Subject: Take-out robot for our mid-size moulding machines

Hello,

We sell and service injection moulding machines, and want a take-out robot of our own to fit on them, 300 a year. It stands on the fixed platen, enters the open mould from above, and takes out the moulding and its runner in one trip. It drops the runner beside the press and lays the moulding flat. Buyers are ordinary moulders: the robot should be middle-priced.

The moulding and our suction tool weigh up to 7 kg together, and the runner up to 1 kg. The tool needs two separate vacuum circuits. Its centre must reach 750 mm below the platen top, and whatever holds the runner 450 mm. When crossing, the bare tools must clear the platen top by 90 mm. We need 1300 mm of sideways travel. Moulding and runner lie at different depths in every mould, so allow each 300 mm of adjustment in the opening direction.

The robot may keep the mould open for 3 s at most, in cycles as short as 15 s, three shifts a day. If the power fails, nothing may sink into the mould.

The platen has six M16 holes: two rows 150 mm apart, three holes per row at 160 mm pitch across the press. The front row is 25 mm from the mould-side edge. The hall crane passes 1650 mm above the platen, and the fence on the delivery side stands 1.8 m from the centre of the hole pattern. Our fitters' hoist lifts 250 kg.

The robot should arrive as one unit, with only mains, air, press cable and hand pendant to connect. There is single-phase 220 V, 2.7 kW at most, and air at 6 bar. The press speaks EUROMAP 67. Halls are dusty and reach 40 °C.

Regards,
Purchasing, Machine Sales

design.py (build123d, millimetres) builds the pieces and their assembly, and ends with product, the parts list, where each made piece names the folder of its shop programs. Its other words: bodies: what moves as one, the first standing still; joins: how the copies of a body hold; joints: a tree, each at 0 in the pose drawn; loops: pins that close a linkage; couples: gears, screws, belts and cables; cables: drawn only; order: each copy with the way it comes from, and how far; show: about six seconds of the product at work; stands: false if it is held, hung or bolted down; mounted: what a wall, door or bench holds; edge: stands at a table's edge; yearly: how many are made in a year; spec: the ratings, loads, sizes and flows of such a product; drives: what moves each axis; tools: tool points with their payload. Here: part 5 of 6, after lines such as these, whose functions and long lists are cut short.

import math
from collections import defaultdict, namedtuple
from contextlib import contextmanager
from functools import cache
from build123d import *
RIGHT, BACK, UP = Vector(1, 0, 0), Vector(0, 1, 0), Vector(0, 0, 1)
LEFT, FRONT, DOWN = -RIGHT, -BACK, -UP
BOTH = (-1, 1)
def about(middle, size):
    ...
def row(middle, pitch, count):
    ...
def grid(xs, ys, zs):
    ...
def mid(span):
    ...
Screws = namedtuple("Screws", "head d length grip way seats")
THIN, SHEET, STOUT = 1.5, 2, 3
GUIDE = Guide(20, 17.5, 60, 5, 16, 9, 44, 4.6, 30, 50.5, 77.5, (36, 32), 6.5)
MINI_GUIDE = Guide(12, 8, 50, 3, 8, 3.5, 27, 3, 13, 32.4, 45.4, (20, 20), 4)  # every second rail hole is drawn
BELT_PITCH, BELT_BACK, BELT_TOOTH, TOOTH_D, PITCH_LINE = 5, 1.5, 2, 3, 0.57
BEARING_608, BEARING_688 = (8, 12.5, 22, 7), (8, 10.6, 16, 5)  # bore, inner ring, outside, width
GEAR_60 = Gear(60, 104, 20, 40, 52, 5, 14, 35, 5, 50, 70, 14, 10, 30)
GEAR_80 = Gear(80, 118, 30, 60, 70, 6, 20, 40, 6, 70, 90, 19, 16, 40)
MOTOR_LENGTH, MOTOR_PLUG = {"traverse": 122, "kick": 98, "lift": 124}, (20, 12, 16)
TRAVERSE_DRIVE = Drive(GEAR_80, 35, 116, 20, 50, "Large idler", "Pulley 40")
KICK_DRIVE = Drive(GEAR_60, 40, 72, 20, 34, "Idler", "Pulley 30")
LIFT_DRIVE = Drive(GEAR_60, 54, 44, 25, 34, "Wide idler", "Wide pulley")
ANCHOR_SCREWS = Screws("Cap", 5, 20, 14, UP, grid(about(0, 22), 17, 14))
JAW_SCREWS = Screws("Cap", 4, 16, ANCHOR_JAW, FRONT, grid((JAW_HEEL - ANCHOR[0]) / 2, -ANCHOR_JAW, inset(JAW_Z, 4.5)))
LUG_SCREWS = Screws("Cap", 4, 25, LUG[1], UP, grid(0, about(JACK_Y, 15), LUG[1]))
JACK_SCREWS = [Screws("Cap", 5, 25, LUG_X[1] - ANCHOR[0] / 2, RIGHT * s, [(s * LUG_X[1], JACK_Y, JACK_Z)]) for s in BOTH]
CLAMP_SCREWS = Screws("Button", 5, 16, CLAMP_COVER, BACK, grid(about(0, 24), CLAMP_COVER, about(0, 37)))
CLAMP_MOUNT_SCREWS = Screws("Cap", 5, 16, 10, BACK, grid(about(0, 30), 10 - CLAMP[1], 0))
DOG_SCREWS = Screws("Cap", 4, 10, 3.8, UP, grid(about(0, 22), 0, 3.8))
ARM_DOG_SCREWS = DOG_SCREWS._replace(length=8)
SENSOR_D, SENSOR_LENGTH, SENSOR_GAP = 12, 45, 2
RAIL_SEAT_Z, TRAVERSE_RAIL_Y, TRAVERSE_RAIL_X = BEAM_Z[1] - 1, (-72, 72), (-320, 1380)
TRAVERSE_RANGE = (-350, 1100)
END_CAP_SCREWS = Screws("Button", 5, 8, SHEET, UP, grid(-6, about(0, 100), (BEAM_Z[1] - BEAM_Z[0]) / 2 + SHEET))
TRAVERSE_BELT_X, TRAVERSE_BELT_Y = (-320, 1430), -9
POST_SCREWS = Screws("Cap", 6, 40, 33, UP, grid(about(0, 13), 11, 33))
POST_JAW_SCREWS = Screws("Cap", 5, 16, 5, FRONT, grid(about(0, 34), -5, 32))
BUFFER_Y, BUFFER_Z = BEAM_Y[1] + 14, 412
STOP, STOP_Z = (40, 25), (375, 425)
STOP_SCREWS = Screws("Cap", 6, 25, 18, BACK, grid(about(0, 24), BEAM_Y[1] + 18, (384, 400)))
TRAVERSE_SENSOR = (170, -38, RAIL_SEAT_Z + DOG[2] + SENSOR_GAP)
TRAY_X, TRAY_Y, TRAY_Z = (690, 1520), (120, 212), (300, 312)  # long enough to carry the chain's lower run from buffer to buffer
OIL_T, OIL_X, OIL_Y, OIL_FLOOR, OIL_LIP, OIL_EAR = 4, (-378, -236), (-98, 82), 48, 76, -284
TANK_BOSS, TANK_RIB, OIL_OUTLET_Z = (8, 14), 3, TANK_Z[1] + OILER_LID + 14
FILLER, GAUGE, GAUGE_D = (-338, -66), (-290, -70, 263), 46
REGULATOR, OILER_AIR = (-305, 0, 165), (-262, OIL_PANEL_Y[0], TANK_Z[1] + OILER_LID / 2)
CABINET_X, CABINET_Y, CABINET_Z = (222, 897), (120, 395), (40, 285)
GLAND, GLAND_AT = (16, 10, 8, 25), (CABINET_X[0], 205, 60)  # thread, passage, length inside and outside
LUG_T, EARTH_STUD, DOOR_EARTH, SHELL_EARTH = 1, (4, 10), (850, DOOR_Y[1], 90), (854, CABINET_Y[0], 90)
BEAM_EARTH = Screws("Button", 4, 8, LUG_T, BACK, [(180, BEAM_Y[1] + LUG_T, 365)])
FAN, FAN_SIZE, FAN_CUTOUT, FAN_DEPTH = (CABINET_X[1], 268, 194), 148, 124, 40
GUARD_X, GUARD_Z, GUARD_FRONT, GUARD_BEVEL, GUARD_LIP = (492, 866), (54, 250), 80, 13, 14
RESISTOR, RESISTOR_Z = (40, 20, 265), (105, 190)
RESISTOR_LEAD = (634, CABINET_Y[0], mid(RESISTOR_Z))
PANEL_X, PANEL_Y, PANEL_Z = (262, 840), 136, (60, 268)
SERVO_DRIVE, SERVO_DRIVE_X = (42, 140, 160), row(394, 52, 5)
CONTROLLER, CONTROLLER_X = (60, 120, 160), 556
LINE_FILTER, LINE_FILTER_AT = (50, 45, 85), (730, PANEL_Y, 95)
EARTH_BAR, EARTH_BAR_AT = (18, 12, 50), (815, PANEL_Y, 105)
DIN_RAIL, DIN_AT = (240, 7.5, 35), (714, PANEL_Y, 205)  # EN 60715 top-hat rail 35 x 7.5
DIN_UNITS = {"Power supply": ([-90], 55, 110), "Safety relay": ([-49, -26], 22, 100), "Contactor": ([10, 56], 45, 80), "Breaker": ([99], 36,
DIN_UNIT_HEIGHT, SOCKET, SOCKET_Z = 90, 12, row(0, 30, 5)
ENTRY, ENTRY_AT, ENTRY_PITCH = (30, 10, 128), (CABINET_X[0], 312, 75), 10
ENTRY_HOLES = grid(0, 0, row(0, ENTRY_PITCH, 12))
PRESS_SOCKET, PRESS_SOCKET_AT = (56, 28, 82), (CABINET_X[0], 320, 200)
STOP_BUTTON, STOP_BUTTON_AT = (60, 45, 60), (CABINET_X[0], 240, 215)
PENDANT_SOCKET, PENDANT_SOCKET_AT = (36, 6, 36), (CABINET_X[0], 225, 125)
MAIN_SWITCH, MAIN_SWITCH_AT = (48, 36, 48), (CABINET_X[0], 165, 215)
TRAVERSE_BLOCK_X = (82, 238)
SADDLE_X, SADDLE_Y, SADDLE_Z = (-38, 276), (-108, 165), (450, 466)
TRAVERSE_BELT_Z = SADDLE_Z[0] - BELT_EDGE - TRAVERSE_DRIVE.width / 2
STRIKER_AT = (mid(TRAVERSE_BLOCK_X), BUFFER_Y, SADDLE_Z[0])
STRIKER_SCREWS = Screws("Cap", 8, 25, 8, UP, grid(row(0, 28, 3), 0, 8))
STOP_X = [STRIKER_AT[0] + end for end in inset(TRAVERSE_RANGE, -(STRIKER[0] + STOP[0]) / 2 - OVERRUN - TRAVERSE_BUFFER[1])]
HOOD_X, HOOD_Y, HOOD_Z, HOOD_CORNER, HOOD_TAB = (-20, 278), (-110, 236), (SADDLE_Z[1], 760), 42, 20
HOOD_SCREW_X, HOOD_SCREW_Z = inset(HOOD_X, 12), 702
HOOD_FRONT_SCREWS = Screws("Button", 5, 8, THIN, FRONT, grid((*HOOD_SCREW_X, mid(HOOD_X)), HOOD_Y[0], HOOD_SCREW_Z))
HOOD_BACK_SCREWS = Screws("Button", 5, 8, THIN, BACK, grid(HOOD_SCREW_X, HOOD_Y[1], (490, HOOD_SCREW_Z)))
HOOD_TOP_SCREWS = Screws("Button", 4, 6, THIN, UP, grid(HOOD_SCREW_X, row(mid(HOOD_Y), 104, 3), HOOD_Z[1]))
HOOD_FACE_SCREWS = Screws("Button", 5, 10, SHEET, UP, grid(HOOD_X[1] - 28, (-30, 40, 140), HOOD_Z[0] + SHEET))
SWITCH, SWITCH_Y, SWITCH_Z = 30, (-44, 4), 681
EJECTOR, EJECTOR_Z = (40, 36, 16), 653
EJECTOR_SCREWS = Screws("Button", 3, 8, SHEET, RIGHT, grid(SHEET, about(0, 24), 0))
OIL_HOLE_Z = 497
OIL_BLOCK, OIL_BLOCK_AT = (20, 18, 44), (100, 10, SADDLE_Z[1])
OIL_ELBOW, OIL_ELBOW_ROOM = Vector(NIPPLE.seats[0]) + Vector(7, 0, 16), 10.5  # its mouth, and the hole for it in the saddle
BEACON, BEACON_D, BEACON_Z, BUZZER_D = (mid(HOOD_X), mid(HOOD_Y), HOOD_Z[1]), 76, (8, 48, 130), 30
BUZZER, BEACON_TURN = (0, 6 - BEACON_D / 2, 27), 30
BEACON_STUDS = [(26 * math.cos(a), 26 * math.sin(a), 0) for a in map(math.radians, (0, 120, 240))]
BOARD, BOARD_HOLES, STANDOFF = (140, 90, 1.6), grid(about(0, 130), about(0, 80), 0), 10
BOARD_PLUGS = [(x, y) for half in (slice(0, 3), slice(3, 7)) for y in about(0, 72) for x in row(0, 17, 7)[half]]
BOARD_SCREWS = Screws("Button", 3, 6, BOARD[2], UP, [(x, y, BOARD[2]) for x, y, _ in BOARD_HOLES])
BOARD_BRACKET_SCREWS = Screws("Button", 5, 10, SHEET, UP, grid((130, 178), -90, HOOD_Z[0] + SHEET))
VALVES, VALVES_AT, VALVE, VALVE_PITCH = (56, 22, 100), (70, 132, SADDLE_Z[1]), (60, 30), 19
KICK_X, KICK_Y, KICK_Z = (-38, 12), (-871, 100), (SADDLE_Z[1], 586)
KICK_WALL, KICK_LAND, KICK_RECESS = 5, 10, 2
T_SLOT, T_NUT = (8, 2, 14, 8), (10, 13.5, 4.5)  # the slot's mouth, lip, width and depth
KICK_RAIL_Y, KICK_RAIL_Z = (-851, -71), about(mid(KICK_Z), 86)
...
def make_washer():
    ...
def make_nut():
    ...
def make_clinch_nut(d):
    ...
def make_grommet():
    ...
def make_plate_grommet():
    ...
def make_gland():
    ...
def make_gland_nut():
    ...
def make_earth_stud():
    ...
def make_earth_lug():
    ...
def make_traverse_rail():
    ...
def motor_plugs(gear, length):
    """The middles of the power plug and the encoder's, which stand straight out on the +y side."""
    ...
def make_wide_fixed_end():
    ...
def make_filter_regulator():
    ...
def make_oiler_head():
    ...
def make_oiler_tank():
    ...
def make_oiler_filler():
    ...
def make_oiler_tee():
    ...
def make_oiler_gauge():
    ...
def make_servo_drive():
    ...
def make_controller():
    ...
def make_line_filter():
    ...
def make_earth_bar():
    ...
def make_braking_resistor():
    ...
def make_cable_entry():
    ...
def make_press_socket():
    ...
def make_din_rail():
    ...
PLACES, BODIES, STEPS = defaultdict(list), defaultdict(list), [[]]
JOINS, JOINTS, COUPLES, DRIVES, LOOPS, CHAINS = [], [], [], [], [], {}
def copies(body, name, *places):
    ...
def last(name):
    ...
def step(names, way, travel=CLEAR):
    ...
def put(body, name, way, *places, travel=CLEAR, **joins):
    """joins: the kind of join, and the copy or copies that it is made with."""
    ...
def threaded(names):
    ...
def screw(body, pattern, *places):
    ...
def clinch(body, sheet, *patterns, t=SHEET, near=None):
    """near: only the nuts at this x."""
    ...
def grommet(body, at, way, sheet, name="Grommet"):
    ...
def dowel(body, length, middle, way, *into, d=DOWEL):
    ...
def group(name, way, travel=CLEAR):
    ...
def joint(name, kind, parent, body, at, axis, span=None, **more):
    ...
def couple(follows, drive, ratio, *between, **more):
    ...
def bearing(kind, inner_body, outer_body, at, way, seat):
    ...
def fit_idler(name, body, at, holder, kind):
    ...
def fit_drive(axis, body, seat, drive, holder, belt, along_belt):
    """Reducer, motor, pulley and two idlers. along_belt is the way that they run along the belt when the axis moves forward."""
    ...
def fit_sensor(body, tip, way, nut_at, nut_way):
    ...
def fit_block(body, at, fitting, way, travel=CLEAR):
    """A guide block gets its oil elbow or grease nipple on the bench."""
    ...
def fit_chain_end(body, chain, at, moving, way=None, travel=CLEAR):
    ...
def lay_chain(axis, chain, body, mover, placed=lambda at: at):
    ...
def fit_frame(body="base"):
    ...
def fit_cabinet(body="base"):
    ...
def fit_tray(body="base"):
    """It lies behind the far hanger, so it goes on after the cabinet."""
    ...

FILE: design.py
def fit_traverse(body="saddle"):
    for at in TRAVERSE_BLOCKS[::-1]:
        fit_block(body, at, "Oil elbow", LEFT, 650)
    with group("saddle", UP, 80):
        saddle = put(body, "Saddle", UP)
        fit_drive("traverse", body, TRAVERSE_SEAT, TRAVERSE_DRIVE, saddle, "Traverse belt-1", RIGHT)
        fit_sensor(body, TRAVERSE_SENSOR, DOWN, (*TRAVERSE_SENSOR[:2], SADDLE_Z[1]), UP)
        put(body, "Striker", DOWN, Pos(*STRIKER_AT))
        screw(body, STRIKER_SCREWS, Pos(*STRIKER_AT))
        put(body, "Kick beam", UP)
        for p in ROOT_DOWELS:
            dowel(body, ROOT_DOWEL[1], Vector(p) + UP * ROOT_DOWEL[1] / 2, DOWN, saddle, last("Kick beam"), d=ROOT_DOWEL[0])
        screw(body, KICK_ROOT_SCREWS)
    screw(body, block_screws(GUIDE), *TRAVERSE_BLOCKS)
    joint("traverse", "slide", "base", body, (mid(TRAVERSE_BLOCK_X), 0, RAIL_SEAT_Z), RIGHT, TRAVERSE_RANGE)
    for name, screws, at in (("Belt anchor", ANCHOR_SCREWS, TRAVERSE_ANCHOR), ("Jack lug", LUG_SCREWS, TRAVERSE_LUG), ("Belt post", POST_SCREWS, BELT_POST)):
        put("base", name, UP, at)
        screw("base", screws, at)
    threaded(copies("base", "Traverse belt", Pos(mid(TRAVERSE_BELT_X), TRAVERSE_BELT_Y, TRAVERSE_BELT_Z)))
    for name, screws, at in (("Anchor jaw", JAW_SCREWS, TRAVERSE_ANCHOR), ("Belt post jaw", POST_JAW_SCREWS, BELT_POST)):
        put("base", name, FRONT, at)
        screw("base", screws, at)
    screw("base", JACK_SCREWS[0], TRAVERSE_ANCHOR)
    for x, at, name in zip(STOP_X, BEAM_ENDS, ("press end cap", "far end cap")):
        outward, halves = heading(at, RIGHT), [at * half for half in END_CAP_HALVES]
        put("base", "Traverse stop", BACK, Pos(x, 0, 0))
        screw("base", STOP_SCREWS, Pos(x, 0, 0))
        put("base", "Traverse buffer", -outward, frame(Vector(x, BUFFER_Y, BUFFER_Z) - outward * STOP[0] / 2, -outward))
        with group(name, outward):
            plate = put("base", "End cap plate", outward, at)
            for half in halves:
                put("base", "End cap rim", heading(half, UP), half, travel=60, weld=plate)
        screw("base", END_CAP_SCREWS, *halves)


def fit_hood(body="saddle"):
    put(body, "Valve island", UP, VALVE_PLACE)
    screw(body, ear_screws(VALVES), VALVE_PLACE)
    put(body, "Oil distributor", UP, OIL_BLOCK_PLACE)
    screw(body, ear_screws(OIL_BLOCK), OIL_BLOCK_PLACE)
    with group("board", UP):
        bracket = put(body, "Board bracket", UP)
        clinch(body, "Board bracket", HOOD_FRONT_SCREWS, near=mid(HOOD_X))
        put(body, "Standoff", FRONT, *[BOARD_PLACE * Pos(x, y, -STANDOFF) for x, y, _ in BOARD_HOLES], press=bracket)
        put(body, "IO board", BACK, BOARD_PLACE)
        screw(body, BOARD_SCREWS, BOARD_PLACE)
    screw(body, BOARD_BRACKET_SCREWS)
    with group("hood face", RIGHT):
        put(body, "Chain horn", RIGHT, weld=put(body, "Hood face", UP))
        clinch(body, "Chain horn", moved(chain_screws(WIDE_LINK, True), TRAVERSE_CHAIN.moving))
        clinch(body, "Hood face", HOOD_FRONT_SCREWS, HOOD_BACK_SCREWS, HOOD_TOP_SCREWS, near=HOOD_SCREW_X[1])
        for y in TRAVERSE_RAIL_Y:
            grommet(body, (HOOD_X[1], y, OIL_HOLE_Z), LEFT, "Hood face", "Tube grommet")
    screw(body, HOOD_FACE_SCREWS)
    ejectors = [Pos(HOOD_X[1] - SHEET, y, EJECTOR_Z) for y in SWITCH_Y]
    put(body, "Ejector", (LEFT * 25, UP * 120), *ejectors)
    screw(body, EJECTOR_SCREWS, *ejectors)
    put(body, "Vacuum switch", RIGHT, *[Pos(HOOD_X[1], y, SWITCH_Z) for y in SWITCH_Y], snap=last("Hood face"))
    with group("hood end", UP):
        put(body, "Hood end", UP)
        clinch(body, "Hood end", HOOD_FRONT_SCREWS, HOOD_BACK_SCREWS, HOOD_TOP_SCREWS, near=HOOD_SCREW_X[0])
    screw(body, HOOD_END_SCREWS)
    lay_chain("traverse", TRAVERSE_CHAIN, "base", body)
    with group("hood", UP, 320):
        at = BEACON_PLACE
        put(body, "Hood", UP)
        grommet(body, BEACON, DOWN, "Hood")
        step([*copies(body, "Beacon base", at), *copies(body, "Beacon dome", at), *copies(body, "Beacon buzzer", at * frame(BUZZER, FRONT))], UP)
        put(body, "Nut", DOWN, *[at * frame((x, y, -THIN), DOWN) for x, y, _ in BEACON_STUDS])
    for screws in (HOOD_FRONT_SCREWS, HOOD_BACK_SCREWS, HOOD_TOP_SCREWS):
        screw(body, screws)


def screws_on(arm, s):
    return s._replace(way=flip(arm, s.way), seats=[point_on(arm, p) for p in s.seats])


def screw_on(arm, body, pattern, *places):
    for s in [moved(pattern, at) for at in places] or [pattern]:
        screw(body, screws_on(arm, s))


def own(arm, name):
    return f"{arm.name.title()} {name}"


def fit_carriage(arm):
    body, front = f"{arm.name} carriage", flip(arm, FRONT)
    with group(body, FRONT, 800):
        put(body, own(arm, "carriage"), UP, on(arm))
        for at in lift_stops(arm):
            put(body, "Lift stop" if arm is PRODUCT else "Nose stop", RIGHT, on(arm, at))
            screw_on(arm, body, LIFT_STOP_SCREWS, at)
            if arm is PRODUCT:
                put(body, "Buffer", heading(at, UP), on(arm, at * Pos(*LIFT_BUFFER)))
        for at in KICK_BLOCK_PLACES:
            fit_block(body, on(arm, at), "Grease nipple", LEFT)
        screw_on(arm, body, block_screws(GUIDE), *KICK_BLOCK_PLACES)
        housing = put(body, "Lift housing", RIGHT, on(arm, LIFT_SEAT, "x"))
        screw_on(arm, body, HOUSING_SCREWS, LIFT_SEAT)
        shelf = put(body, "Motor shelf", LEFT, on(arm, KICK_SEAT, "x"))
        screw_on(arm, body, SHELF_SCREWS)
        for stud in [moved(s, on(arm, KICK_SEAT, "x")) for s in SHELF_BUFFERS]:
            put(body, "Kick buffer", stud.way, frame(stud.seats[0], stud.way))
        for at in LIFT_BLOCKS:
            fit_block(body, on(arm, at), "Grease nipple", RIGHT)
        screw_on(arm, body, block_screws(GUIDE), *LIFT_BLOCKS)
        own_switches = [(KICK_LIMIT, LEFT, RIGHT)] if arm is PRODUCT else [(RUNNER_SENSOR, RIGHT, RIGHT), (VANE_SENSOR, RIGHT, LEFT)]
        for tip, way, nut in [(KICK_SENSOR, LEFT, RIGHT), *own_switches]:
            fit_sensor(body, point_on(arm, tip), way, point_on(arm, (PLATE_X[nut is RIGHT], *tip[1:])), nut)
        fit_drive(f"{arm.name} kick", body, on(arm, KICK_SEAT, "x"), KICK_DRIVE, shelf, "Kick belt-1", front)
        fit_drive(f"{arm.name} lift", body, on(arm, LIFT_SEAT, "x"), LIFT_DRIVE, housing, f"Lift belt-{ARMS.index(arm) + 1}", DOWN)
    other = ARMS[1 - ARMS.index(arm)].name
    joint(f"{arm.name} kick", "slide", "saddle", body, (KICK_X[1], arm.y, mid(KICK_Z)), front, KICK_RANGE[arm.name], after={f"{other} kick": KICK_RANGE[other][1]})


def fit_kicks(body="saddle"):
    dogs = [frame((KICK_X[1] - KICK_RECESS, y, mid(KICK_Z)), RIGHT, x=BACK) for y in KICK_DOG_Y]
    put(body, "Kick rail", RIGHT, *KICK_RAILS)
    screw(body, rail_screws(GUIDE, KICK_RAIL_Y), *KICK_RAILS)
    for p in [p for at in dogs for p in mouths(moved(DOG_SCREWS, at))][::-1]:
        put(body, "T nut", FRONT, frame(p + LEFT * T_SLOT[1], LEFT, x=BACK), travel=800)
    put(body, "Switch dog", RIGHT, *dogs)
    screw(body, DOG_SCREWS, *dogs)
    put(body, "Slot strip", RIGHT, Pos(KICK_X[1] - KICK_RECESS, 0, mid(KICK_Z)), snap=last("Kick beam"))
    with group("kick tray", LEFT):
        put(body, "Kick tray", LEFT)
        for arm in ARMS:
            clinch(body, "Kick tray", moved(chain_screws(WIDE_LINK, False), on(arm, KICK_CHAIN.fixed)))
    screw(body, KICK_TRAY_SCREWS)
    for arm in ARMS[::-1]:
        fit_chain_end(body, KICK_CHAIN, on(arm, KICK_CHAIN.fixed), False)
        fit_carriage(arm)
    put(body, "Belt anchor", UP, *KICK_ANCHORS)
    screw(body, ANCHOR_SCREWS, *KICK_ANCHOR_MOUNTS)
    put(body, "Kick post", UP, *map(kick_post, ARMS))
    screw(body, KICK_POST_SCREWS, *map(kick_post, ARMS))
    put(body, "Jack lug", UP, KICK_LUG)
    screw(body, LUG_SCREWS, KICK_LUG)
    threaded(copies(body, "Kick belt", frame((KICK_BELT_X, mid(KICK_BELT_Y), KICK_BELT_Z), x=BACK)))
    put(body, "Anchor jaw", UP, KICK_ANCHORS[0], KICK_ANCHORS[1] * JAW_TURNED)
    put(body, "Kick flag", RIGHT, KICK_ANCHORS[0] * Pos(0, -JAW_SCREWS.grip, 0))
    screw(body, JAW_SCREWS, KICK_ANCHORS[0] * Pos(0, -STOUT, 0), KICK_ANCHORS[1] * JAW_TURNED)
    screw(body, KICK_FLAG_SCREW, KICK_ANCHORS[0] * Pos(0, -JAW_SCREWS.grip, 0))
    screw(body, JACK_SCREWS[1], KICK_ANCHORS[1])
    put(body, "Kick stop", RIGHT)
    with group("nose", FRONT):
        put(body, "Nose cheek", FRONT, Pos(KICK_STOP_X[1], 0, 0), Pos(KICK_X[0] - 0.5 - THIN, 0, 0), travel=70, weld=put(body, "Nose", FRONT))
    screw(body, NOSE_SCREWS)

def fit_wrist(body="inner section"):
    at = on(PRODUCT, Pos(*WRIST))
    pivot, manifold = at * frame((0, 0, 0), RIGHT, y=BACK), at * Pos(*MANIFOLD_AT)
    ram = step(copies(body, "Wrist cylinder", at) + copies("wrist rack", "Wrist piston", at), DOWN)
    screw(body, WRIST_BOLTS, at)
    rack = put("wrist rack", "Wrist rack", DOWN, at)
    fork = put(body, "Wrist fork", DOWN, at, travel=100)
    screw(body, FORK_SCREWS, at)
    rings = [bearing("Wrist", "tool plate", body, at * frame(way * WRIST_CYLINDER[0] / 2, -way), way, fork) for way in (LEFT, RIGHT)]
    with group("tool plate", FRONT):
        plate = put("tool plate", "Tool plate", FRONT, at)
        pinion = put("tool plate", "Wrist pinion", BACK, pivot)
        dowel("tool plate", 30, spot(at, (0, DRIVE_PIN_Y, 0)), RIGHT, plate, pinion)
    put("tool plate", "Wrist shaft", RIGHT, pivot, travel=60, press=rings)
    screw("tool plate", Screws("Set", 4, 5, 0, BACK, [(mid(TOOL_LUG), BEARING_688[0] / 2 + 5, 0)]), at)
    for screws in SHAFT_SCREWS:
        screw("tool plate", screws, pivot)
    put(body, "Throttle", LEFT, *[at * frame(p, LEFT) for p in THROTTLES.seats])
    put(body, "Tool terminals", LEFT, at)
    screw(body, TERMINAL_SCREWS, at)
    put(body, "Tool manifold", RIGHT, manifold)
    screw(body, MANIFOLD_SCREWS, manifold)
    joint("wrist", "hinge", body, "tool plate", at.position, RIGHT, (0, WRIST_FLIP))
    joint("wrist rack", "slide", body, "wrist rack", spot(at, (0, ROD_Y, WRIST_PISTON_Z[0])), UP, (0, WRIST_STROKE))
    couple("wrist rack", "wrist", WRIST_STROKE / WRIST_FLIP, rack, pinion)
    torque = round(AIR * math.pi / 4 * (WRIST_BORE[0] ** 2 - WRIST_BORE[1] ** 2) * PINION_R / 1000, 1)
    DRIVES.append({"joint": "wrist", "by": ram, "rated": torque, "peak": torque, "speed": 225})


def fit_gripper(body="runner arm"):
    at = on(RUNNER, Pos(*GRIPPER))
    put(body, "Runner sole", DOWN, on(RUNNER))
    screw_on(RUNNER, body, RUNNER_SOLE_SCREWS)
    put(body, "Gripper slide", DOWN, at)
    screw(body, SLIDE_SCREWS, at)
    for p in mouths(MOUNT_SCREWS):
        put(body, "T nut", RIGHT, at * Pos(p))
    with group("gripper", DOWN):
        ram = step(copies(body, "Gripper cylinder", at) + copies("gripper rod", "Gripper piston", at), UP)
        housing = put(body, "Gripper body", DOWN, at)
        screw(body, GRIPPER_BODY_SCREWS, at)
        eye = put("gripper rod", "Rod eye", DOWN, at * Pos(0, 0, EYE_Z), travel=60)
        for side, half in (("right", at), ("left", at * Rot(0, 0, 180))):
            jaw, link = f"{side} jaw", f"{side} toggle"
            swung = half * Pos(JAW_PIVOT, 0, 0) * Rot(0, -JAW_OPEN, 0)
            toggle = half * Pos(0, 0, EYE_Z) * Rot(0, math.degrees(math.acos(HORN_OPEN.X / TOGGLE)), 0)
            with group(jaw, heading(half, RIGHT)):
                finger = put(jaw, "Gripper jaw", UP, swung)
                put(link, "Toggle link", heading(half, BACK), toggle)
                dowel(jaw, JAW_T, spot(half, HORN_OPEN), BACK, finger)
            dowel(body, GRIPPER_BODY[1], swung.position, BACK, housing)
            if side == "right":
                put(jaw, "Jaw sensor", FRONT, swung)
                screw(jaw, JAW_SENSOR_SCREWS, swung)
            joint(jaw, "hinge", body, jaw, swung.position, BACK)
            joint(link, "hinge", "gripper rod", link, toggle.position, BACK)
            LOOPS.append({"between": [link, jaw], "at": list(spot(half, HORN_OPEN)), "axis": list(BACK)})
        dowel("gripper rod", JAW_T, toggle.position, BACK, eye)
        put(body, "Gripper cover", FRONT, at)
        screw(body, GRIPPER_COVER_SCREWS, at)
        put(body, "Gripper mount", UP, at)
        screw(body, GRIPPER_TOP_SCREWS, at)
    screw(body, MOUNT_SCREWS, at)
    put(body, "Air elbow", RIGHT, *[at * frame(p, RIGHT) for p in GRIPPER_PORTS.seats])
    put(body, "Sensor plug", FRONT, on(RUNNER, Pos(*PLUG_AT)))
    joint("grip", "slide", body, "gripper rod", spot(at, (0, 0, GRIPPER_PISTON_Z[0])), DOWN, (0, GRIP_STROKE))
    force = round(AIR * math.pi / 4 * GRIPPER_BORE[0] ** 2)
    DRIVES.append({"joint": "grip", "by": ram, "rated": force, "peak": force, "speed": 100})


def fit_telescope(arm=PRODUCT, body="product arm", inner="inner section"):
    fit_chain_end(body, INNER_CHAIN, on(arm, INNER_CHAIN.fixed), False, UP, 480)
    with group(inner, DOWN, 880):
        put(inner, "Inner section", UP, on(arm))
        put(inner, "Inner rail", LEFT, on(arm, MINI_RAIL))
        screw_on(arm, inner, rail_screws(MINI_GUIDE, MINI_RAIL_Z), MINI_RAIL)
        put(inner, "Stop block", FRONT, on(arm, Pos(*STOP_BLOCK_AT)))
        screw_on(arm, inner, STOP_BLOCK_SCREWS, Pos(*STOP_BLOCK_AT))
        fit_chain_end(inner, INNER_CHAIN, on(arm, INNER_CHAIN.moving), True)
    lay_chain("telescope", INNER_CHAIN, body, inner, lambda at: on(arm, at))
    with group("fall stop", DOWN):
        put(body, "Fall stop", UP, on(arm))
        put(body, "Buffer", UP, *[on(arm, Pos(*p)) for p in FALL_STOP_BUFFERS.seats])
    screw_on(arm, body, FALL_STOP_SCREWS)
    rollers = []
    for name, at, mount in zip(("lower roller", "upper roller"), ROLLERS, ROLLER_MOUNTS):
        with group(f"{name} bracket", BACK):
            rollers.append(fit_idler(name, body, on(arm, at), put(body, "Roller bracket", BACK, on(arm, at)), "Roller"))
        screw_on(arm, body, ROLLER_SCREWS, mount)
    put(body, "Lift striker", LEFT, on(arm, LIFT_STRIKER))
    screw_on(arm, body, LIFT_STRIKER_SCREWS, LIFT_STRIKER)
    belt = threaded(copies(body, "Doubling belt", on(arm)))
    grip = put(inner, "Belt grip", (LEFT * 18, BACK * 60), on(arm, INNER_GRIP))
    screw_on(arm, inner, GRIP_SCREWS, INNER_GRIP)
    put(inner, "Product sole", DOWN, on(arm))
    screw_on(arm, inner, SOLE_SCREWS)
    fit_wrist()
    couple("lower roller", "product lift", 360 / (ROLLER_TEETH * BELT_PITCH), rollers[0], "Tie grip-1", belt=belt)
    couple("upper roller", "lower roller", 1, *rollers[::-1], belt=belt)
    joint("telescope", "slide", body, inner, on(arm, MINI_BLOCKS[0]).position, UP, LIFT_RANGE[arm.name])
    couple("telescope", "product lift", 1, grip, "Tie grip-1", belt=belt)


def fit_tie_bar(arm=PRODUCT, body="product carriage"):
    with group("tie bar", BACK, 50):
        put(body, "Tie bar", UP, on(arm))
        put(body, "Arm buffer", UP, on(arm, Pos(*TIE_BAR_BUFFER.seats[0])))
        put(body, "Closing vane", RIGHT, on(arm))
        screw_on(arm, body, VANE_SCREWS)
        fit_sensor(body, point_on(arm, PRODUCT_SENSOR), RIGHT, point_on(arm, (TIE_BAR_X[0], *PRODUCT_SENSOR[1:])), LEFT)
    screw_on(arm, body, TIE_BAR_SCREWS)
    put(body, "Tie grip", (RIGHT * 4.4, BACK * 60), on(arm, OUTER_GRIP))
    screw_on(arm, body, TIE_GRIP_SCREWS, OUTER_GRIP)


def fit_arm(arm):
    body, carriage, front, home = f"{arm.name} arm", f"{arm.name} carriage", flip(arm, FRONT), on(arm)
    clamps = [on(arm, at, "z") for at in (UPPER_CLAMP, LOWER_CLAMP)]
    with group(body, DOWN, 1100):
        put(body, own(arm, "profile"), UP, home)
        for at in MINI_BLOCKS[::-1] if arm is PRODUCT else ():
            put(body, "Inner block", DOWN, on(arm, at), travel=300)
            screw_on(arm, body, block_screws(MINI_GUIDE), at)
        put(body, "Lift rail", LEFT, on(arm, LIFT_RAIL))
        screw_on(arm, body, rail_screws(GUIDE, LIFT_RAIL_Z), LIFT_RAIL)
        put(body, "Switch dog", heading(on(arm, LIFT_DOGS[arm][0]), UP), *[on(arm, at) for at in LIFT_DOGS[arm]])
        screw_on(arm, body, ARM_DOG_SCREWS, *LIFT_DOGS[arm])
        fit_telescope() if arm is PRODUCT else fit_gripper()
    joint(f"{arm.name} lift", "slide", carriage, body, on(arm, LIFT_BLOCKS[0]).position, UP, LIFT_RANGE[arm.name])
    if arm is PRODUCT:
        fit_tie_bar()
        put(body, "Product cap", UP, home)
        screw_on(arm, body, PRODUCT_CAP_SCREWS)
        screw_on(arm, body, ROLLER_JACK, ROLLERS[1])
    else:
        put(carriage, "Block shield", -front, on(arm, SHIELD))
        screw_on(arm, carriage, SHIELD_SCREWS)
        put(body, "Top cap", UP, on(arm, even="x"))
        screw_on(arm, body, TOP_CAP_SCREWS)
    put(body, "Belt clamp", front, *clamps)
    screw_on(arm, body, CLAMP_MOUNT_SCREWS, *CLAMP_MOUNTS)
    threaded(copies(body, "Lift belt", on(arm, frame((0, LIFT_BELT_Y, mid(LIFT_BELT_Z)), RIGHT, y=FRONT), "z")))
    put(body, "Clamp cover", front, *clamps)
    screw(body, CLAMP_SCREWS, *clamps)
    screw(body, TENSION_SCREWS, clamps[0])
    for at in clamps:
        right = heading(at, UP).X < 0
        x, y, z = ARM_BUFFER_AT
        put(body, "Right buffer arm" if right else "Left buffer arm", LEFT, at if right else at * Rot(180, 0, 0))
        screw(body, BUFFER_ARM_SCREWS[right], at)
        put(body, "Arm buffer", heading(at, LEFT), at * frame((x, y, z if right else -z), LEFT), travel=ARM_BUFFER[3] + 2)
    with group(f"{arm.name} duct", RIGHT):
        back = put(body, "Duct back", RIGHT, on(arm, DUCT_BACK, "x"))
        walls = [put(body, own(arm, f"duct {name}"), RIGHT, home, weld=back) for name in ("belly", "shoulder")]
        put(body, "Duct face", RIGHT, on(arm, Pos(DUCT_X[1] - SHEET / 2, 0, 0), "x"), weld=walls)
        clinch(body, "Duct back", moved(chain_screws(SLIM_LINK, True), on(arm, LIFT_CHAINS[arm].moving)))
        for name, screws in zip(("belly", "shoulder"), DUCT_CAP_SCREWS):
            clinch(body, own(arm, f"duct {name}"), screws_on(arm, screws))
        grommet(body, point_on(arm, (DUCT_X[0] + SHEET, *ARM_INLET_AT)), LEFT, "Duct back", "Duct grommet")
    screw_on(arm, body, DUCT_SCREWS)
    with group(f"{arm.name} mast", UP, 160):
        mast = put(carriage, own(arm, "mast"), UP, home)
        box = put(carriage, own(arm, "chain box"), LEFT, home, weld=mast)
        wall = put(carriage, own(arm, "box wall"), UP, home, travel=130, weld=box)
        put(carriage, "Box brow", front, on(arm, Pos(0, BOX_Y[0] + SHEET / 2, 0)), weld=(box, wall))
        clinch(carriage, own(arm, "chain box"), moved(chain_screws(WIDE_LINK, True), on(arm, KICK_CHAIN.moving)), screws_on(arm, LID_SCREWS))
        fit_chain_end(carriage, LIFT_CHAINS[arm], on(arm, LIFT_CHAINS[arm].fixed), False)
    screw_on(arm, carriage, MAST_SCREWS)
    lay_chain(f"{arm.name} kick", KICK_CHAIN, "saddle", carriage, lambda at: on(arm, at))
    lay_chain(f"{arm.name} lift", LIFT_CHAINS[arm], carriage, body, lambda at: on(arm, at))
    put(body, "Duct cap", RIGHT, on(arm, DUCT_CAP))
    for screws in DUCT_CAP_SCREWS:
        screw_on(arm, body, screws)
    put(carriage, own(arm, "box lid"), UP, home, travel=90)
    screw_on(arm, carriage, LID_SCREWS)
    with group(f"{arm.name} cover", (front * 30, RIGHT * 130)):
        put(carriage, "Cover side", RIGHT, on(arm, Pos(COVER_X[1] - THIN / 2, 0, 0), "x"), weld=put(carriage, own(arm, "cover"), UP, home))
        put(carriage, "Cover stiffener", LEFT, on(arm, Pos(*STIFFENER_AT)), travel=110)
        screw_on(arm, carriage, STIFFENER_SCREWS, Pos(*STIFFENER_AT))
    screw_on(arm, carriage, COVER_SCREWS)


fit_frame()
fit_cabinet()
fit_tray()
fit_traverse()
fit_kicks()
fit_arm(PRODUCT)
fit_arm(RUNNER)
fit_hood()



# A stop on a bundle's way: its lines lie side by side in rows and columns.
Stop = namedtuple("Stop", "body at way rows columns", defaults=(Vector(), Vector()))
CABLES = []
LEAD, EARTH, HOSE, OIL_TUBE = "black rubber", "#8fb52a plastic", "#e2492a plastic", "#e8e8e0 plastic"
POWER_D, ENCODER_D, SIGNAL_D, SENSOR_LEAD_D, TUBE_D, VACUUM_D = 6, 5, 4, 3, 4, 8
# An arm's signal lead, two air tubes and two vacuum hoses, as they lie in a chain and as a round bundle
FLAT_BUNDLE = [(0, 1.9), (-2.1, -1.9), (2.1, -1.9), (-8.4, 0), (8.4, 0)]
ROUND_BUNDLE = [(0, 5.5), (-4.5, 4.2), (4.5, 4.2), (-4.1, -2.2), (4.1, -2.2)]


def lane(stops, r=0, c=0):
    return [Stop(s.body, Vector(s.at) + s.rows * r + s.columns * c, s.way) for s in stops]


def cable(d, finish, stops):
    CABLES.append({"d": d, "finish": finish, "through": [[s.body, list(s.at), list(Vector(s.way).normalized())] for s in stops]})


def run(body, *stops):
    return [Stop(body, *stop) for stop in stops]


def arm_run(arm, body, *stops):
    return [Stop(body, point_on(arm, at), *[flip(arm, v) for v in vectors]) for at, *vectors in stops]


def through_chain(axis, rows, columns):
    chain, links = CHAINS[axis]
    return [Stop(name, spot(at, (chain.link.pitch / 2, 0, 0)), *[heading(at, v) for v in (RIGHT, rows, columns)]) for name, at in links]


def socket(x, number):
    return x, PANEL_Y + (CONTROLLER if x == CONTROLLER_X else SERVO_DRIVE)[1] + SOCKET, mid(PANEL_Z) + SOCKET_Z[number]


def terminal(name, end, depth=40, copy=0):
    return Vector(DIN_AT) + Vector(DIN_UNITS[name][0][copy], depth, end * DIN_UNIT_HEIGHT / 2)


def board_plug(number):
    return run("saddle", (spot(BOARD_PLACE, (*BOARD_PLUGS[number], BOARD[2])), BACK))


def valve_port(number, side):
    return run("saddle", (spot(VALVE_PLACE, (side * 12, VALVES[1] + VALVE[1], row(0, VALVE_PITCH, 5)[number])), UP))


def backward(stops):
    return [s._replace(way=-Vector(s.way)) for s in stops[::-1]]


def to_hood(r, c):
    _, y, z = TRAVERSE_CHAIN_END
    spread = BACK * 8, DOWN * 10
    return lane(run("base", (spot(TRAVERSE_CHAIN.fixed, (-WIDE_LINK.end, 0, 0)), RIGHT, BACK * 8, UP * 10)) + through_chain("traverse", BACK * 8, UP * 10)
                + run("saddle", ((HOOD_X[1] - 10, y, z), LEFT, *spread)), r, c)


def from_cabinet(start, hole):
    y, z, (r, c) = ENTRY_AT[1] + ENTRY_HOLES[hole][2], ENTRY_AT[2], divmod(hole, 2)
    return run("base", (start, BACK), ((start[0] - 45, max(y, 325), z), LEFT), ((CABINET_X[0] + 4, y, z), LEFT), ((CABINET_X[0] - 14, y, z), LEFT),
               ((135, y, 140), UP), ((135, y, 240), UP), ((CABINET_X[0], y, CABINET_Z[1] + 12), RIGHT)) + to_hood(r - 2, c - 0.5)


def to_carriage(arm, r, c):
    """From under the hood down into the kick beam, out of its window and through the kick chain."""
    x, z, window, chain = mid(KICK_OUTLET_X), mid(KICK_WINDOW_Z), mid(KICK_WINDOW_Y), on(arm, KICK_CHAIN.fixed)
    y, inside, stack = 35 * arm.side, x if arm is PRODUCT else x - 15, UP * 5.3
    way_out = [((KICK_X[0] + 2, window - 60, z), LEFT + FRONT, stack, (RIGHT + FRONT) * 4.5)] if arm is PRODUCT else [((-52, window + 40, z), LEFT, stack, FRONT * 6)]
    stops = run("saddle", ((x + 35, y, KICK_Z[1] + 60), LEFT, FRONT * 5.3, DOWN * 6), ((x, y, KICK_Z[1] + 6), DOWN, FRONT * 5.3, RIGHT * 6),
                ((x, y - 34, z), FRONT, stack, RIGHT * 6), ((inside, -130, z), FRONT, stack, RIGHT * 6), ((inside, window + 35 - 35 * arm.side, z), FRONT, stack, RIGHT * 6),
                *way_out, (spot(chain, (-WIDE_LINK.end, 0, 0)), heading(chain, RIGHT), RIGHT * 5.5, RIGHT * 27.5))
    stops += through_chain(f"{arm.name} kick", BACK * 5.5 * arm.side, BACK * 27.5 * arm.side)
    return lane(stops + arm_run(arm, f"{arm.name} carriage", (Vector(KICK_CHAIN_END) + BACK * 55, BACK, RIGHT * 5.5, RIGHT * 27.5)), r, c)


def under_box(arm, r, c):
    return lane(arm_run(arm, f"{arm.name} carriage", ((BOX_OUTLET[0] + 10, BOX_OUTLET[1], BOX_Z[0]), DOWN, RIGHT * 5.5, RIGHT * 27.5)), r, c)


def vacuum_run(k):
    """From an ejector down into the kick beam, under the other lines to its window, and through the kick chain in a layer of its own."""
    side, chain, z = BOTH[k], on(PRODUCT, KICK_CHAIN.fixed), mid(KICK_WINDOW_Z)
    y, x, out = 5 * side, -17 - 5 * side, mid(KICK_WINDOW_Y) - 25 + 7 * side
    port, across = (HOOD_X[1] - 16, SWITCH_Y[k] - 8, EJECTOR_Z - EJECTOR[2] / 2), -45 + 5 * side
    stops = run("saddle", (port, DOWN), ((215, across, 596), LEFT), ((120, across, 610), LEFT), ((25, y, 632), LEFT), ((mid(KICK_OUTLET_X), y, KICK_Z[1] + 6), DOWN),
                ((x, y - 45, z - 21), FRONT), ((x, out + 60, z - 21), FRONT), ((KICK_X[0], out, z), LEFT + FRONT),
                (spot(chain, (-WIDE_LINK.end - 4, 0, 9)) + RIGHT * (15 - 5 * side), heading(chain, RIGHT)))
    return (stops + lane(through_chain("product kick", BACK, UP), 15 - 5 * side, 9)
            + arm_run(PRODUCT, "product carriage", (Vector(KICK_CHAIN_END) + Vector(15 - 5 * side, 50, -9), BACK)))


def down_arm(arm, k):
    """From the chain box through the lift chain and the duct into the arm, through the telescope's chain, and out at the foot."""
    y, body, (inlet_y, inlet_z) = mid(DUCT_Y), f"{arm.name} arm", ARM_INLET_AT
    flat, bunched = FLAT_BUNDLE[k], ROUND_BUNDLE[k]
    stops = arm_run(arm, f"{arm.name} carriage", ((BOX_X[1] + 15, y, 735), RIGHT, BACK, UP), ((MAST_X - 6, y, MAST_WINDOW_Z[0] + 7), RIGHT, BACK, UP),
                    (spot(LIFT_CHAINS[arm].fixed, (10 - SLIM_LINK.end, 0, 0)), UP, BACK, LEFT))
    stops += through_chain(f"{arm.name} lift", FRONT, DOWN) + arm_run(arm, body, ((mid(DUCT_X), y, 985), DOWN, BACK, RIGHT))
    stops = lane(stops, *flat) + lane(arm_run(arm, body, ((60, -24, inlet_z + 16), BACK + DOWN, (BACK + UP).normalized(), RIGHT), ((DUCT_X[0], inlet_y, inlet_z), LEFT, UP, BACK)), *bunched)
    if arm is RUNNER:
        return stops + lane(arm_run(arm, body, ((6, 0, inlet_z - 30), DOWN, LEFT, BACK), ((6, 0, 385), DOWN, LEFT, BACK)), *flat)
    (x, front, start), (_, back, end), outlet = INNER_CHAIN_START, INNER_CHAIN_END, mid(HOSE_OUTLET_Y)
    inside = (arm_run(arm, body, ((ROOM_X[1] - 4, front + 1, inlet_z), LEFT, UP, BACK), ((x, front + 1.5, start - FINE_LINK.end), UP, RIGHT, BACK))
              + through_chain("telescope", BACK, UP) + arm_run(arm, "inner section", ((x, back - 1.5, end - FINE_LINK.end), DOWN, RIGHT, FRONT)))
    foot = arm_run(arm, "inner section", ((-5, 41, INNER_Z[1] - 100), DOWN, RIGHT, FRONT), ((0, outlet, 420), DOWN, FRONT, LEFT), ((0, outlet, HOSE_OUTLET_TOP + 14), DOWN, FRONT, LEFT),
                   ((30, outlet, HOSE_OUTLET_TOP - 16), RIGHT, FRONT, DOWN))
    return stops + lane(inside, *flat) + lane(foot, *bunched)


def wire_earth():
    ways = [Vector(EARTH_BAR_AT) + Vector(p) for p in grid(about(0, 8), EARTH_BAR[1], row(0, 8, 6))]
    y, z, under = ENTRY_AT[1] + ENTRY_HOLES[-1][2], ENTRY_AT[2], mid(PANEL_Z) - SERVO_DRIVE[2] / 2
    runs = [*[[((770, depth, under - 18), LEFT), ((x + 18, depth, under - 18), LEFT), ((x, depth, under), UP)] for x, depth in zip(SERVO_DRIVE_X, row(232, 6, 5))],
            [((785, 215, 90), LEFT), (Vector(LINE_FILTER_AT) + Vector(30, LINE_FILTER[1], -12), FRONT)],
            [((840, 180, 75), RIGHT), (Vector(SHELL_EARTH) + Vector(0, SHEET + 2, -4), FRONT + UP)],
            [((830, 250, 70), BACK), ((815, 360, 110), BACK), (Vector(DOOR_EARTH) + Vector(-4, -THIN - 2, 0), RIGHT)],
            [((790, 330, z), BACK + LEFT), ((700, y, z), LEFT), ((CABINET_X[0] - 14, y, z), LEFT), ((125, 330, 160), UP), ((150, 150, 320), FRONT + UP),
             (mouths(BEAM_EARTH)[0] + Vector(0, 2, -4), UP)],
            [((760, 260, 125), LEFT), (terminal("Power supply", -1, 105), UP)],
            [((780, 196, 52), LEFT), ((330, 196, 52), LEFT), (Vector(GLAND_AT) + RIGHT * 22, LEFT + BACK)]]
    for start, tail in zip(ways, runs):
        cable(SIGNAL_D, EARTH, run("base", (start, BACK), *tail))


def jumper(d, a, b, way, bow=20):
    a, b = Vector(a), Vector(b)
    cable(d, LEAD, run("base", (a, way), ((a + b) / 2 + way * bow, b - a), (b, -way)))

def wire_mains():
    (x, y, z), switch = GLAND_AT, Vector(MAIN_SWITCH_AT)
    filter_ends = [Vector(LINE_FILTER_AT) + Vector(s * 30, LINE_FILTER[1], 0) for s in BOTH]
    cable(9, LEAD, run("base", ((60, y, z - 10), RIGHT), ((x - GLAND[3], y, z), RIGHT), ((x + 8, y, z), RIGHT), ((x + 36, y - 10, z + 30), UP), (switch + Vector(32, 0, -45), UP), (switch + DOWN * 12, LEFT)))
    cable(POWER_D, LEAD, run("base", (switch + UP * 12, RIGHT), ((290, switch.Y, 272), RIGHT), ((785, switch.Y, 272), RIGHT), (terminal("Breaker", 1), DOWN)))
    cable(POWER_D, LEAD, run("base", (terminal("Breaker", -1, 66), DOWN), (filter_ends[1], FRONT)))
    cable(POWER_D, LEAD, run("base", (filter_ends[0], BACK), (terminal("Contactor", -1, 75, 1), UP)))
    cable(SIGNAL_D, LEAD, run("base", (filter_ends[0] + LEFT * 6, BACK), (terminal("Power supply", -1, 95), UP)))
    jumper(POWER_D, terminal("Contactor", 1, 75, 1), terminal("Contactor", 1, 75), UP)
    cable(POWER_D, LEAD, run("base", (terminal("Contactor", -1, 75), DOWN), ((724, 250, 135), BACK), ((640, 340, 240), LEFT), (socket(SERVO_DRIVE_X[-1], 4), FRONT)))
    cable(SIGNAL_D, LEAD, run("base", (terminal("Power supply", 1, 95), UP), ((590, 300, 255), LEFT), (socket(CONTROLLER_X, 4), FRONT)))
    cable(SENSOR_LEAD_D, LEAD, run("base", ((FAN[0] - FAN_DEPTH, *FAN[1:]), LEFT), ((720, 270, 272), LEFT), (terminal("Power supply", 1, 110), DOWN)))
    # From drive to drive: mains, DC link, field bus, safe torque off
    for number, dz, d, units in ((4, 6, POWER_D, SERVO_DRIVE_X), (4, -7, POWER_D, SERVO_DRIVE_X), (3, 0, SIGNAL_D, [*SERVO_DRIVE_X, CONTROLLER_X]), (2, 6, SIGNAL_D, SERVO_DRIVE_X)):
        for pair in zip(units, units[1:]):
            jumper(d, *[Vector(socket(x, number)) + UP * dz for x in pair], BACK, 26)
    for x, z in zip(SERVO_DRIVE_X[:3:2], RESISTOR_Z):
        hole = Vector(RESISTOR_LEAD) + UP * (z - mid(RESISTOR_Z)) / 18
        cable(SIGNAL_D, LEAD, run("base", ((mid(GUARD_X), CABINET_Y[0] - RESISTOR[1] / 2, z + math.copysign(RESISTOR[0] / 2, hole.Z - z)), UP * (hole.Z - z)),
                                  ((hole.X + 20, 98, hole.Z), LEFT), (hole, BACK), (hole + BACK * 160, BACK), ((x + 60, 332, hole.Z + 40), LEFT), (socket(x, 4), FRONT)))


def wire_safety():
    stop, guard = [lambda end, depth, copy=copy: terminal("Safety relay", end, depth, copy) for copy in range(2)]

    def from_wall(d, start, y, z, end, way):
        end = Vector(end)
        last = [((end.X, end.Y + 45, z), FRONT)] if way is UP else []
        cable(d, LEAD, run("base", (start, RIGHT), ((252, max(start[1] + 25, 320), z), BACK + RIGHT / 4), ((300, y, z), RIGHT), ((end.X - 45, y, z), RIGHT), *last, (end, way)))

    press, pendant = [[tuple(Vector(at) + UP * dz) for dz in row(0, 8, 3)] for at in (PRESS_SOCKET_AT, PENDANT_SOCKET_AT)]
    from_wall(SIGNAL_D, STOP_BUTTON_AT, 384, 140, stop(-1, 95), UP)
    from_wall(SIGNAL_D, pendant[0], 376, 120, stop(-1, 65), UP)
    from_wall(POWER_D, press[0], 384, 130, stop(-1, 80), UP)
    from_wall(SIGNAL_D, press[1], 376, 136, guard(-1, 95), UP)
    from_wall(SIGNAL_D, pendant[1], 368, 126, guard(-1, 80), UP)
    from_wall(8, press[2], 376, 190, socket(CONTROLLER_X, 2), FRONT)
    from_wall(ENCODER_D, pendant[2], 360, 146, socket(CONTROLLER_X, 1), FRONT)
    jumper(SENSOR_LEAD_D, terminal("Power supply", 1, 45), stop(1, 45), UP)
    jumper(SENSOR_LEAD_D, stop(1, 60), guard(1, 60), UP, 14)
    for copy in range(2):
        jumper(SENSOR_LEAD_D, guard(1, 42 + 8 * copy), terminal("Contactor", 1, 42 + 8 * copy, copy), UP)
    cable(SIGNAL_D, LEAD, run("base", (guard(1, 95), UP), ((660, 290, 262), BACK + LEFT), ((560, 345, 215), LEFT + DOWN), (Vector(socket(SERVO_DRIVE_X[-1], 2)) + DOWN * 6, FRONT)))
    for k, relay in enumerate((stop, guard)):
        cable(SENSOR_LEAD_D, LEAD, run("base", (relay(1, 80), UP), ((620, 280 + 6 * k, 272), BACK + LEFT), (Vector(socket(CONTROLLER_X, 4)) + Vector(8 * k - 4, 0, 8), FRONT)))


def to_plug(seat, gear, length, plug):
    """Along the motor into a plug; the encoder's cable passes beside the power plug."""
    plugs, way = [Vector(p) for p in motor_plugs(gear, length)], heading(seat, DOWN)
    aside = max(RIGHT, LEFT, key=lambda side: heading(seat, side).dot(RIGHT + FRONT + DOWN))
    return [(spot(seat, plugs[0] + aside * (MOTOR_PLUG[0] / 2 + ENCODER_D)), way)] * plug + [(spot(seat, plugs[plug] + UP * MOTOR_PLUG[2] / 2), way)]


def wire_motors():
    for plug, d in enumerate((POWER_D, ENCODER_D)):
        tail = to_plug(TRAVERSE_SEAT, GEAR_80, MOTOR_LENGTH["traverse"], plug)
        cable(d, LEAD, from_cabinet(socket(SERVO_DRIVE_X[0], plug), plug) + run("saddle", (tail[0][0] + Vector(0, 8, -45), UP * 3 + FRONT), *tail))
        for k, (arm, axis) in enumerate([(arm, axis) for arm in ARMS for axis in ("kick", "lift")], 1):
            r, low = plug - 2 * (axis == "kick"), BOX_Z[0] - 24
            tail = to_plug(KICK_SEAT if axis == "kick" else LIFT_SEAT, GEAR_60, MOTOR_LENGTH[axis], plug)
            x, y, _ = tail[0][0]
            loop = ([((x - 12, (BOX_OUTLET[1] + y) / 2, low), BACK * 2 + RIGHT), ((x - 1, y, BOX_Z[0] + 6), UP)] if axis == "kick"
                    else [((BOX_OUTLET[0] + 14, -102, low + 3), FRONT + RIGHT * 2), ((8 * plug - 144, y - 4, low - 22 - 8 * plug), DOWN)])
            cable(d, LEAD, from_cabinet(socket(SERVO_DRIVE_X[k], plug), 2 * k + plug) + run("saddle", ((85 - 7 * k, 110, 620 + 8 * plug), FRONT))
                  + to_carriage(arm, r, -0.5) + under_box(arm, r, -0.5) + arm_run(arm, f"{arm.name} carriage", *loop, *tail))


def wire_hood():
    cable(POWER_D, LEAD, from_cabinet(socket(CONTROLLER_X, 0), 10) + run("saddle", ((244, 110, 560), FRONT), ((244, -20, 570), FRONT)) + backward(board_plug(0)))
    cable(SENSOR_LEAD_D, LEAD, board_plug(1) + run("saddle", (Vector(TRAVERSE_SENSOR) + UP * SENSOR_LENGTH, DOWN)))
    cable(SIGNAL_D, LEAD, board_plug(2) + run("saddle", ((100, 0, 560), BACK)) + backward(valve_port(4, 1)))
    cable(SIGNAL_D, LEAD, board_plug(3) + run("saddle", ((100, -20, 690), BACK + UP), ((110, 50, 725), BACK + RIGHT), (Vector(BEACON) + DOWN * 8, UP), (Vector(BEACON) + UP * BEACON_Z[0], UP)))
    for k, y in enumerate(SWITCH_Y):
        cable(SENSOR_LEAD_D, LEAD, board_plug(4 + k) + run("saddle", ((220, -72 + 6 * k, SWITCH_Z + 6 * k), RIGHT), ((237, y - 14, SWITCH_Z + 6 * k), BACK), ((HOOD_X[1] - SWITCH, y, SWITCH_Z + 6 * k), RIGHT)))
        cable(TUBE_D, HOSE, valve_port(2 + k, 1) + run("saddle", ((245, 70, 590), FRONT), ((245, y, EJECTOR_Z - EJECTOR[2] / 2), UP)))
        cable(TUBE_D, HOSE, run("saddle", ((239, y + 8, EJECTOR_Z + EJECTOR[2] / 2), UP), ((HOOD_X[1] - SWITCH, y + 8, SWITCH_Z - 6), RIGHT)))
    cable(TUBE_D, HOSE, run("base", (Vector(REGULATOR) + Vector(20, 5, 10), RIGHT), (Vector(OILER_AIR) + BACK * 12, FRONT)))
    behind = [((-150, 72, 235), RIGHT), ((TRAY_X[0] - 345, 72, 235), RIGHT), ((TRAY_X[0] - 185, 72, 262), RIGHT * 4 + UP), ((TRAY_X[0] - 75, 112, 304), RIGHT + BACK)]
    cable(8, LEAD, run("base", (Vector(REGULATOR) + RIGHT * 20, RIGHT), ((-255, 60, 190), BACK), ((-225, 96, 210), RIGHT), *behind) + to_hood(-3, 0.5)
          + run("saddle", ((150, 144, 555), LEFT)) + backward(valve_port(4, -1)))
    oil = run("base", ((GAUGE[0] + 18, GAUGE[1], OIL_OUTLET_Z), RIGHT), ((OIL_X[1] + 2, OIL_Y[0] - 6, OIL_OUTLET_Z), RIGHT), ((-205, -70, 210), BACK), ((-190, 10, 214), BACK),
              *[(Vector(at) + DOWN * 8, way) for at, way in behind]) + to_hood(-3, -0.5)
    inlet = Vector(OIL_BLOCK_AT) + UP * OIL_BLOCK[1]
    cable(TUBE_D, OIL_TUBE, oil + run("saddle", ((160, 115, 535), LEFT), ((inlet.X, 70, 535), FRONT), (inlet, DOWN)))
    for at, y in zip(TRAVERSE_BLOCKS, (-17, 17, -9, 9)):
        elbow, s = spot(at, OIL_ELBOW), math.copysign(1, y)
        tail = ([((150, elbow.Y + 16 * s, 520), RIGHT), ((235, elbow.Y + 16 * s, 510), RIGHT), ((HOOD_X[1] - 1, elbow.Y, OIL_HOLE_Z), RIGHT), (elbow + Vector(7, 0, 19), DOWN), (elbow, DOWN * 3 + LEFT)]
                if elbow.X > HOOD_X[1] else [((inlet + elbow) / 2 + Vector(0, y / 2, 30), Vector(1, s, 0)), (elbow, DOWN)])
        cable(TUBE_D, OIL_TUBE, run("saddle", (inlet + BACK * y, UP), *tail))


def wire_switches(arm):
    """The three proximity switches of a carriage."""
    z, (_, hole_y, _) = mid(KICK_Z), LEAD_HOLE
    down_front = [((-170, -110, 694), FRONT + RIGHT), ((-80, -140, 660), DOWN), ((-80, -140, z + 20), DOWN), ((-88, -120, z - 12), BACK), ((-92, -80, z - 10), BACK)]

    def through_plate(dz):
        return [*down_front, ((PLATE_X[0], hole_y, z + dz), RIGHT), ((PLATE_X[1] + 8, hole_y, z + dz), RIGHT)]

    def behind_mast(tip):
        rear = Vector(tip) + LEFT * SENSOR_LENGTH
        return [((-150, -58, 697), RIGHT), ((-111, -36, 695), BACK), (rear + Vector(-10, -14, 0), BACK), (rear, RIGHT)]

    tails = [through_plate(-2) + [((-42, -79, z), FRONT), (Vector(KICK_SENSOR) + RIGHT * SENSOR_LENGTH, LEFT)]]
    if arm is PRODUCT:
        tails += [behind_mast(PRODUCT_SENSOR), through_plate(2) + [((-36, -90, 565), UP + FRONT), (Vector(KICK_LIMIT) + RIGHT * SENSOR_LENGTH, LEFT)]]
    else:
        rear = Vector(RUNNER_SENSOR) + LEFT * SENSOR_LENGTH
        tails += [down_front + [(rear + Vector(-12, -14, 0), BACK), (rear, RIGHT)], behind_mast(VANE_SENSOR)]
    for k, (place, tail) in enumerate(zip(((2, -0.5), (-2, 0.5), (-1.4, 0.5)), tails)):
        cable(SENSOR_LEAD_D, LEAD, board_plug(6 + 4 * ARMS.index(arm) + k) + to_carriage(arm, *place) + under_box(arm, *place) + arm_run(arm, f"{arm.name} carriage", *tail))


def wire_tool(arm):
    starts = [board_plug(9 + 4 * ARMS.index(arm)), *[valve_port(ARMS.index(arm), s) + run("saddle", ((50, 90, 640), FRONT)) for s in BOTH]]
    sources = [(TUBE_D, start + to_carriage(arm, 0.8 * k - 0.65, 0.5)) for k, start in enumerate(starts)]
    if arm is PRODUCT:
        wrist, body = Vector(WRIST), "inner section"
        couplers = [wrist + Vector(MANIFOLD_AT) + Vector(MANIFOLD[0] + 14, 10, z) for z in COUPLER_Z[1:3]]
        sources += [(VACUUM_D, vacuum_run(k)) for k in range(2)]
        tails = [[((50, 46, 312), DOWN), ((0, 44, 245), LEFT), ((-24, 26, 252), FRONT), (wrist + Vector(TERMINAL_SCREWS.seats[0]) + Vector(5, 9, 0), FRONT)],
                 *[[((47 + 7 * k, 51 - 10 * k, 312), DOWN), ((-2, 46 - 6 * k, 232 + 60 * k), LEFT), (wrist + Vector(p) + Vector(-6, 28, 0), FRONT), (wrist + Vector(p) + Vector(-6, 5.5, 0), FRONT)] for k, p in enumerate(THROTTLES.seats)],
                 *[[((p.X, 54 - 12 * k, 305), DOWN), (p, FRONT)] for k, p in enumerate(couplers)]]
    else:
        hand, body, plug = Vector(GRIPPER), "runner arm", Vector(PLUG_AT)
        cable(SENSOR_LEAD_D, LEAD, arm_run(arm, body, (plug + DOWN * PLUG[2] / 2, BACK + DOWN), ((8, 30, 300), DOWN), (hand + Vector(12, 23, 10), DOWN))
              + arm_run(arm, "right jaw", (hand + Vector(12, 13, -10), FRONT + DOWN * 2)))
        tails = [[(plug + UP * PLUG[2] / 2, BACK + DOWN * 2)],
                 *[[(plug + RIGHT * (10 + 4 * k), BACK + DOWN * 2), ((13 + 4 * k, 30, 300), DOWN), (hand + flip(arm, p) + Vector(5, 4.5, 0), FRONT)] for k, p in enumerate(GRIPPER_PORTS.seats)]]
    for k, ((d, source), tail) in enumerate(zip(sources, tails)):
        cable(d, HOSE if k % 2 and arm is PRODUCT else LEAD, source + down_arm(arm, k) + arm_run(arm, body, *tail))


wire_earth()
wire_mains()
wire_safety()
wire_motors()
wire_hood()
wire_switches(PRODUCT)
wire_switches(RUNNER)
wire_tool(PRODUCT)
wire_tool(RUNNER)


# ======== One take-out cycle. Each axis goes a whole number of chain links, and its chain rolls with it. ========

POSE = {j["name"]: 0 for j in JOINTS if j.get("limp")}


def stroke(seconds, axes, back=False, **hands):
    """Runs axes out to the end of their roll, or back, half a link at a time."""
    ways, count, show = {j["name"]: Vector(j["axis"]) for j in JOINTS}, max([2 * abs(CYCLE_ROLL[axis]) for axis in axes] or [1]), []
    for k in range(1, count + 1):
        share = 1 - k / count if back else k / count
        POSE.update({name: end * share for name, end in hands.items()})
        for axis in axes:
            chain, links = CHAINS[axis]
            travel, turns = chain.pose(round(CYCLE_ROLL[axis] * share, 6))
            POSE[axis] = round(travel * heading(links[0][1], RIGHT).dot(ways[axis]), 3)
            POSE.update({f"{axis} link {pin}": round(turn, 4) for pin, turn in enumerate(turns, 1) if f"{axis} link {pin}" in ways})
        inner = [now - drawn for now, drawn in zip(INNER_CHAIN.turns_at(POSE["product lift"]), INNER_CHAIN.turns)] if "product lift" in axes else []
        POSE.update({f"telescope link {pin}": round(turn, 4) for pin, turn in enumerate(inner, 1) if f"telescope link {pin}" in ways})
        show.append({"move": dict(POSE), "seconds": seconds / count, "steady": True})
    return show


LIFTS, KICKS = [[f"{arm.name} {axis}" for arm in ARMS] for axis in ("lift", "kick")]
SHOW = [*stroke(0.7, LIFTS), *stroke(0.3, KICKS), *stroke(0.2, [], grip=GRIP_STROKE),  # into the open mould, take part and runner
        *stroke(0.3, KICKS, back=True), *stroke(0.7, LIFTS, back=True),
        *stroke(1.2, ["traverse"], wrist=WRIST_FLIP), *stroke(0.2, [], back=True, grip=GRIP_STROKE),  # out beside the press, drop the runner
        *stroke(0.6, LIFTS[:1]), *stroke(0.6, LIFTS[:1], back=True),  # set the part down
        *stroke(1.2, ["traverse"], back=True, wrist=WRIST_FLIP)]


def from_base(body="base"):
    return [found for j in JOINTS if j["on"] == body for found in [j, *from_base(j["moves"])]]


if __name__ == "__main__":
    assembly = Compound(children=[
        *[at * make_foot() for at in PLACES["Foot"]],  # Foot
        *[at * make_column() for at in PLACES["Column"]],  # Column
        *[at * make_gusset() for at in PLACES["Gusset"]],  # Gusset
        *[at * make_top_flange() for at in PLACES["Top flange"]],  # Top flange
        *[at * make_rating_plate() for at in PLACES["Rating plate"]],  # Rating plate
        *[at * make_button_screw(3, 5) for at in PLACES["Button screw M3x5"]],  # Button screw M3x5
        *[at * make_traverse_beam() for at in PLACES["Traverse beam"]],  # Traverse beam
        *[at * make_nut_bar() for at in PLACES["Nut bar"]],  # Nut bar
        *[at * make_washer() for at in PLACES["Washer"]],  # Washer
        *[at * make_cap_screw(10, 35) for at in PLACES["Cap screw M10x35"]],  # Cap screw M10x35
        *[at * make_earth_lug() for at in PLACES["Earth lug"]],  # Earth lug
        *[at * make_button_screw(4, 8) for at in PLACES["Button screw M4x8"]],  # Button screw M4x8
        *[at * make_traverse_rail() for at in PLACES["Traverse rail"]],  # Traverse rail
        *[at * make_cap_screw(5, 16) for at in PLACES["Cap screw M5x16"]],  # Cap screw M5x16
        *[at * make_switch_dog() for at in PLACES["Switch dog"]],  # Switch dog
        *[at * make_cap_screw(4, 10) for at in PLACES["Cap screw M4x10"]],  # Cap screw M4x10
        *[at * make_tray_arm() for at in PLACES["Tray arm"]],  # Tray arm
        *[at * make_cap_screw(6, 20) for at in PLACES["Cap screw M6x20"]],  # Cap screw M6x20
        *[at * make_chain_tray() for at in PLACES["Chain tray"]],  # Chain tray
        *[at * make_clinch_nut(5) for at in PLACES["Clinch nut M5"]],  # Clinch nut M5
        *[at * make_button_screw(5, 12) for at in PLACES["Button screw M5x12"]],  # Button screw M5x12
        *[at * make_wide_fixed_end() for at in PLACES["Wide fixed end"]],  # Wide fixed end
        *[at * make_button_screw(5, 8) for at in PLACES["Button screw M5x8"]],  # Button screw M5x8
        *[at * make_oiler_bracket() for at in PLACES["Oiler bracket"]],  # Oiler bracket
        *[at * make_oiler_panel() for at in PLACES["Oiler panel"]],  # Oiler panel
        *[at * make_plate_grommet() for at in PLACES["Plate grommet"]],  # Plate grommet
        *[at * make_cap_screw(6, 10) for at in PLACES["Cap screw M6x10"]],  # Cap screw M6x10
        *[at * make_oiler_head() for at in PLACES["Oiler head"]],  # Oiler head
        *[at * make_oiler_tank() for at in PLACES["Oiler tank"]],  # Oiler tank
        *[at * make_oiler_tee() for at in PLACES["Oiler tee"]],  # Oiler tee
        *[at * make_oiler_gauge() for at in PLACES["Oiler gauge"]],  # Oiler gauge
        *[at * make_oiler_filler() for at in PLACES["Oiler filler"]],  # Oiler filler
        *[at * make_filter_regulator() for at in PLACES["Filter regulator"]],  # Filter regulator
        *[at * make_cabinet_shell() for at in PLACES["Cabinet shell"]],  # Cabinet shell
        *[at * make_clinch_nut(4) for at in PLACES["Clinch nut M4"]],  # Clinch nut M4
        *[at * make_clinch_nut(3) for at in PLACES["Clinch nut M3"]],  # Clinch nut M3
        *[at * make_earth_stud() for at in PLACES["Earth stud"]],  # Earth stud
        *[at * make_nut() for at in PLACES["Nut"]],  # Nut
        *[at * make_mounting_panel() for at in PLACES["Mounting panel"]],  # Mounting panel
        *[at * make_cabinet_floor() for at in PLACES["Cabinet floor"]],  # Cabinet floor
        *[at * make_cabinet_roof() for at in PLACES["Cabinet roof"]],  # Cabinet roof
        *[at * make_gland() for at in PLACES["Gland"]],  # Gland
        *[at * make_gland_nut() for at in PLACES["Gland nut"]],  # Gland nut
        *[at * make_grommet() for at in PLACES["Grommet"]],  # Grommet
        *[at * make_din_rail() for at in PLACES["DIN rail"]],  # DIN rail
        *[at * make_button_screw(4, 6) for at in PLACES["Button screw M4x6"]],  # Button screw M4x6
        *[at * make_servo_drive() for at in PLACES["Servo drive"]],  # Servo drive
        *[at * make_controller() for at in PLACES["Controller"]],  # Controller
        *[at * make_earth_bar() for at in PLACES["Earth bar"]],  # Earth bar
        *[at * make_line_filter() for at in PLACES["Line filter"]],  # Line filter
        *[at * make_braking_resistor() for at in PLACES["Braking resistor"]],  # Braking resistor
        *[at * make_cable_entry() for at in PLACES["Cable entry"]],  # Cable entry
        *[at * make_press_socket() for at in PLACES["Press socket"]],  # Press socket
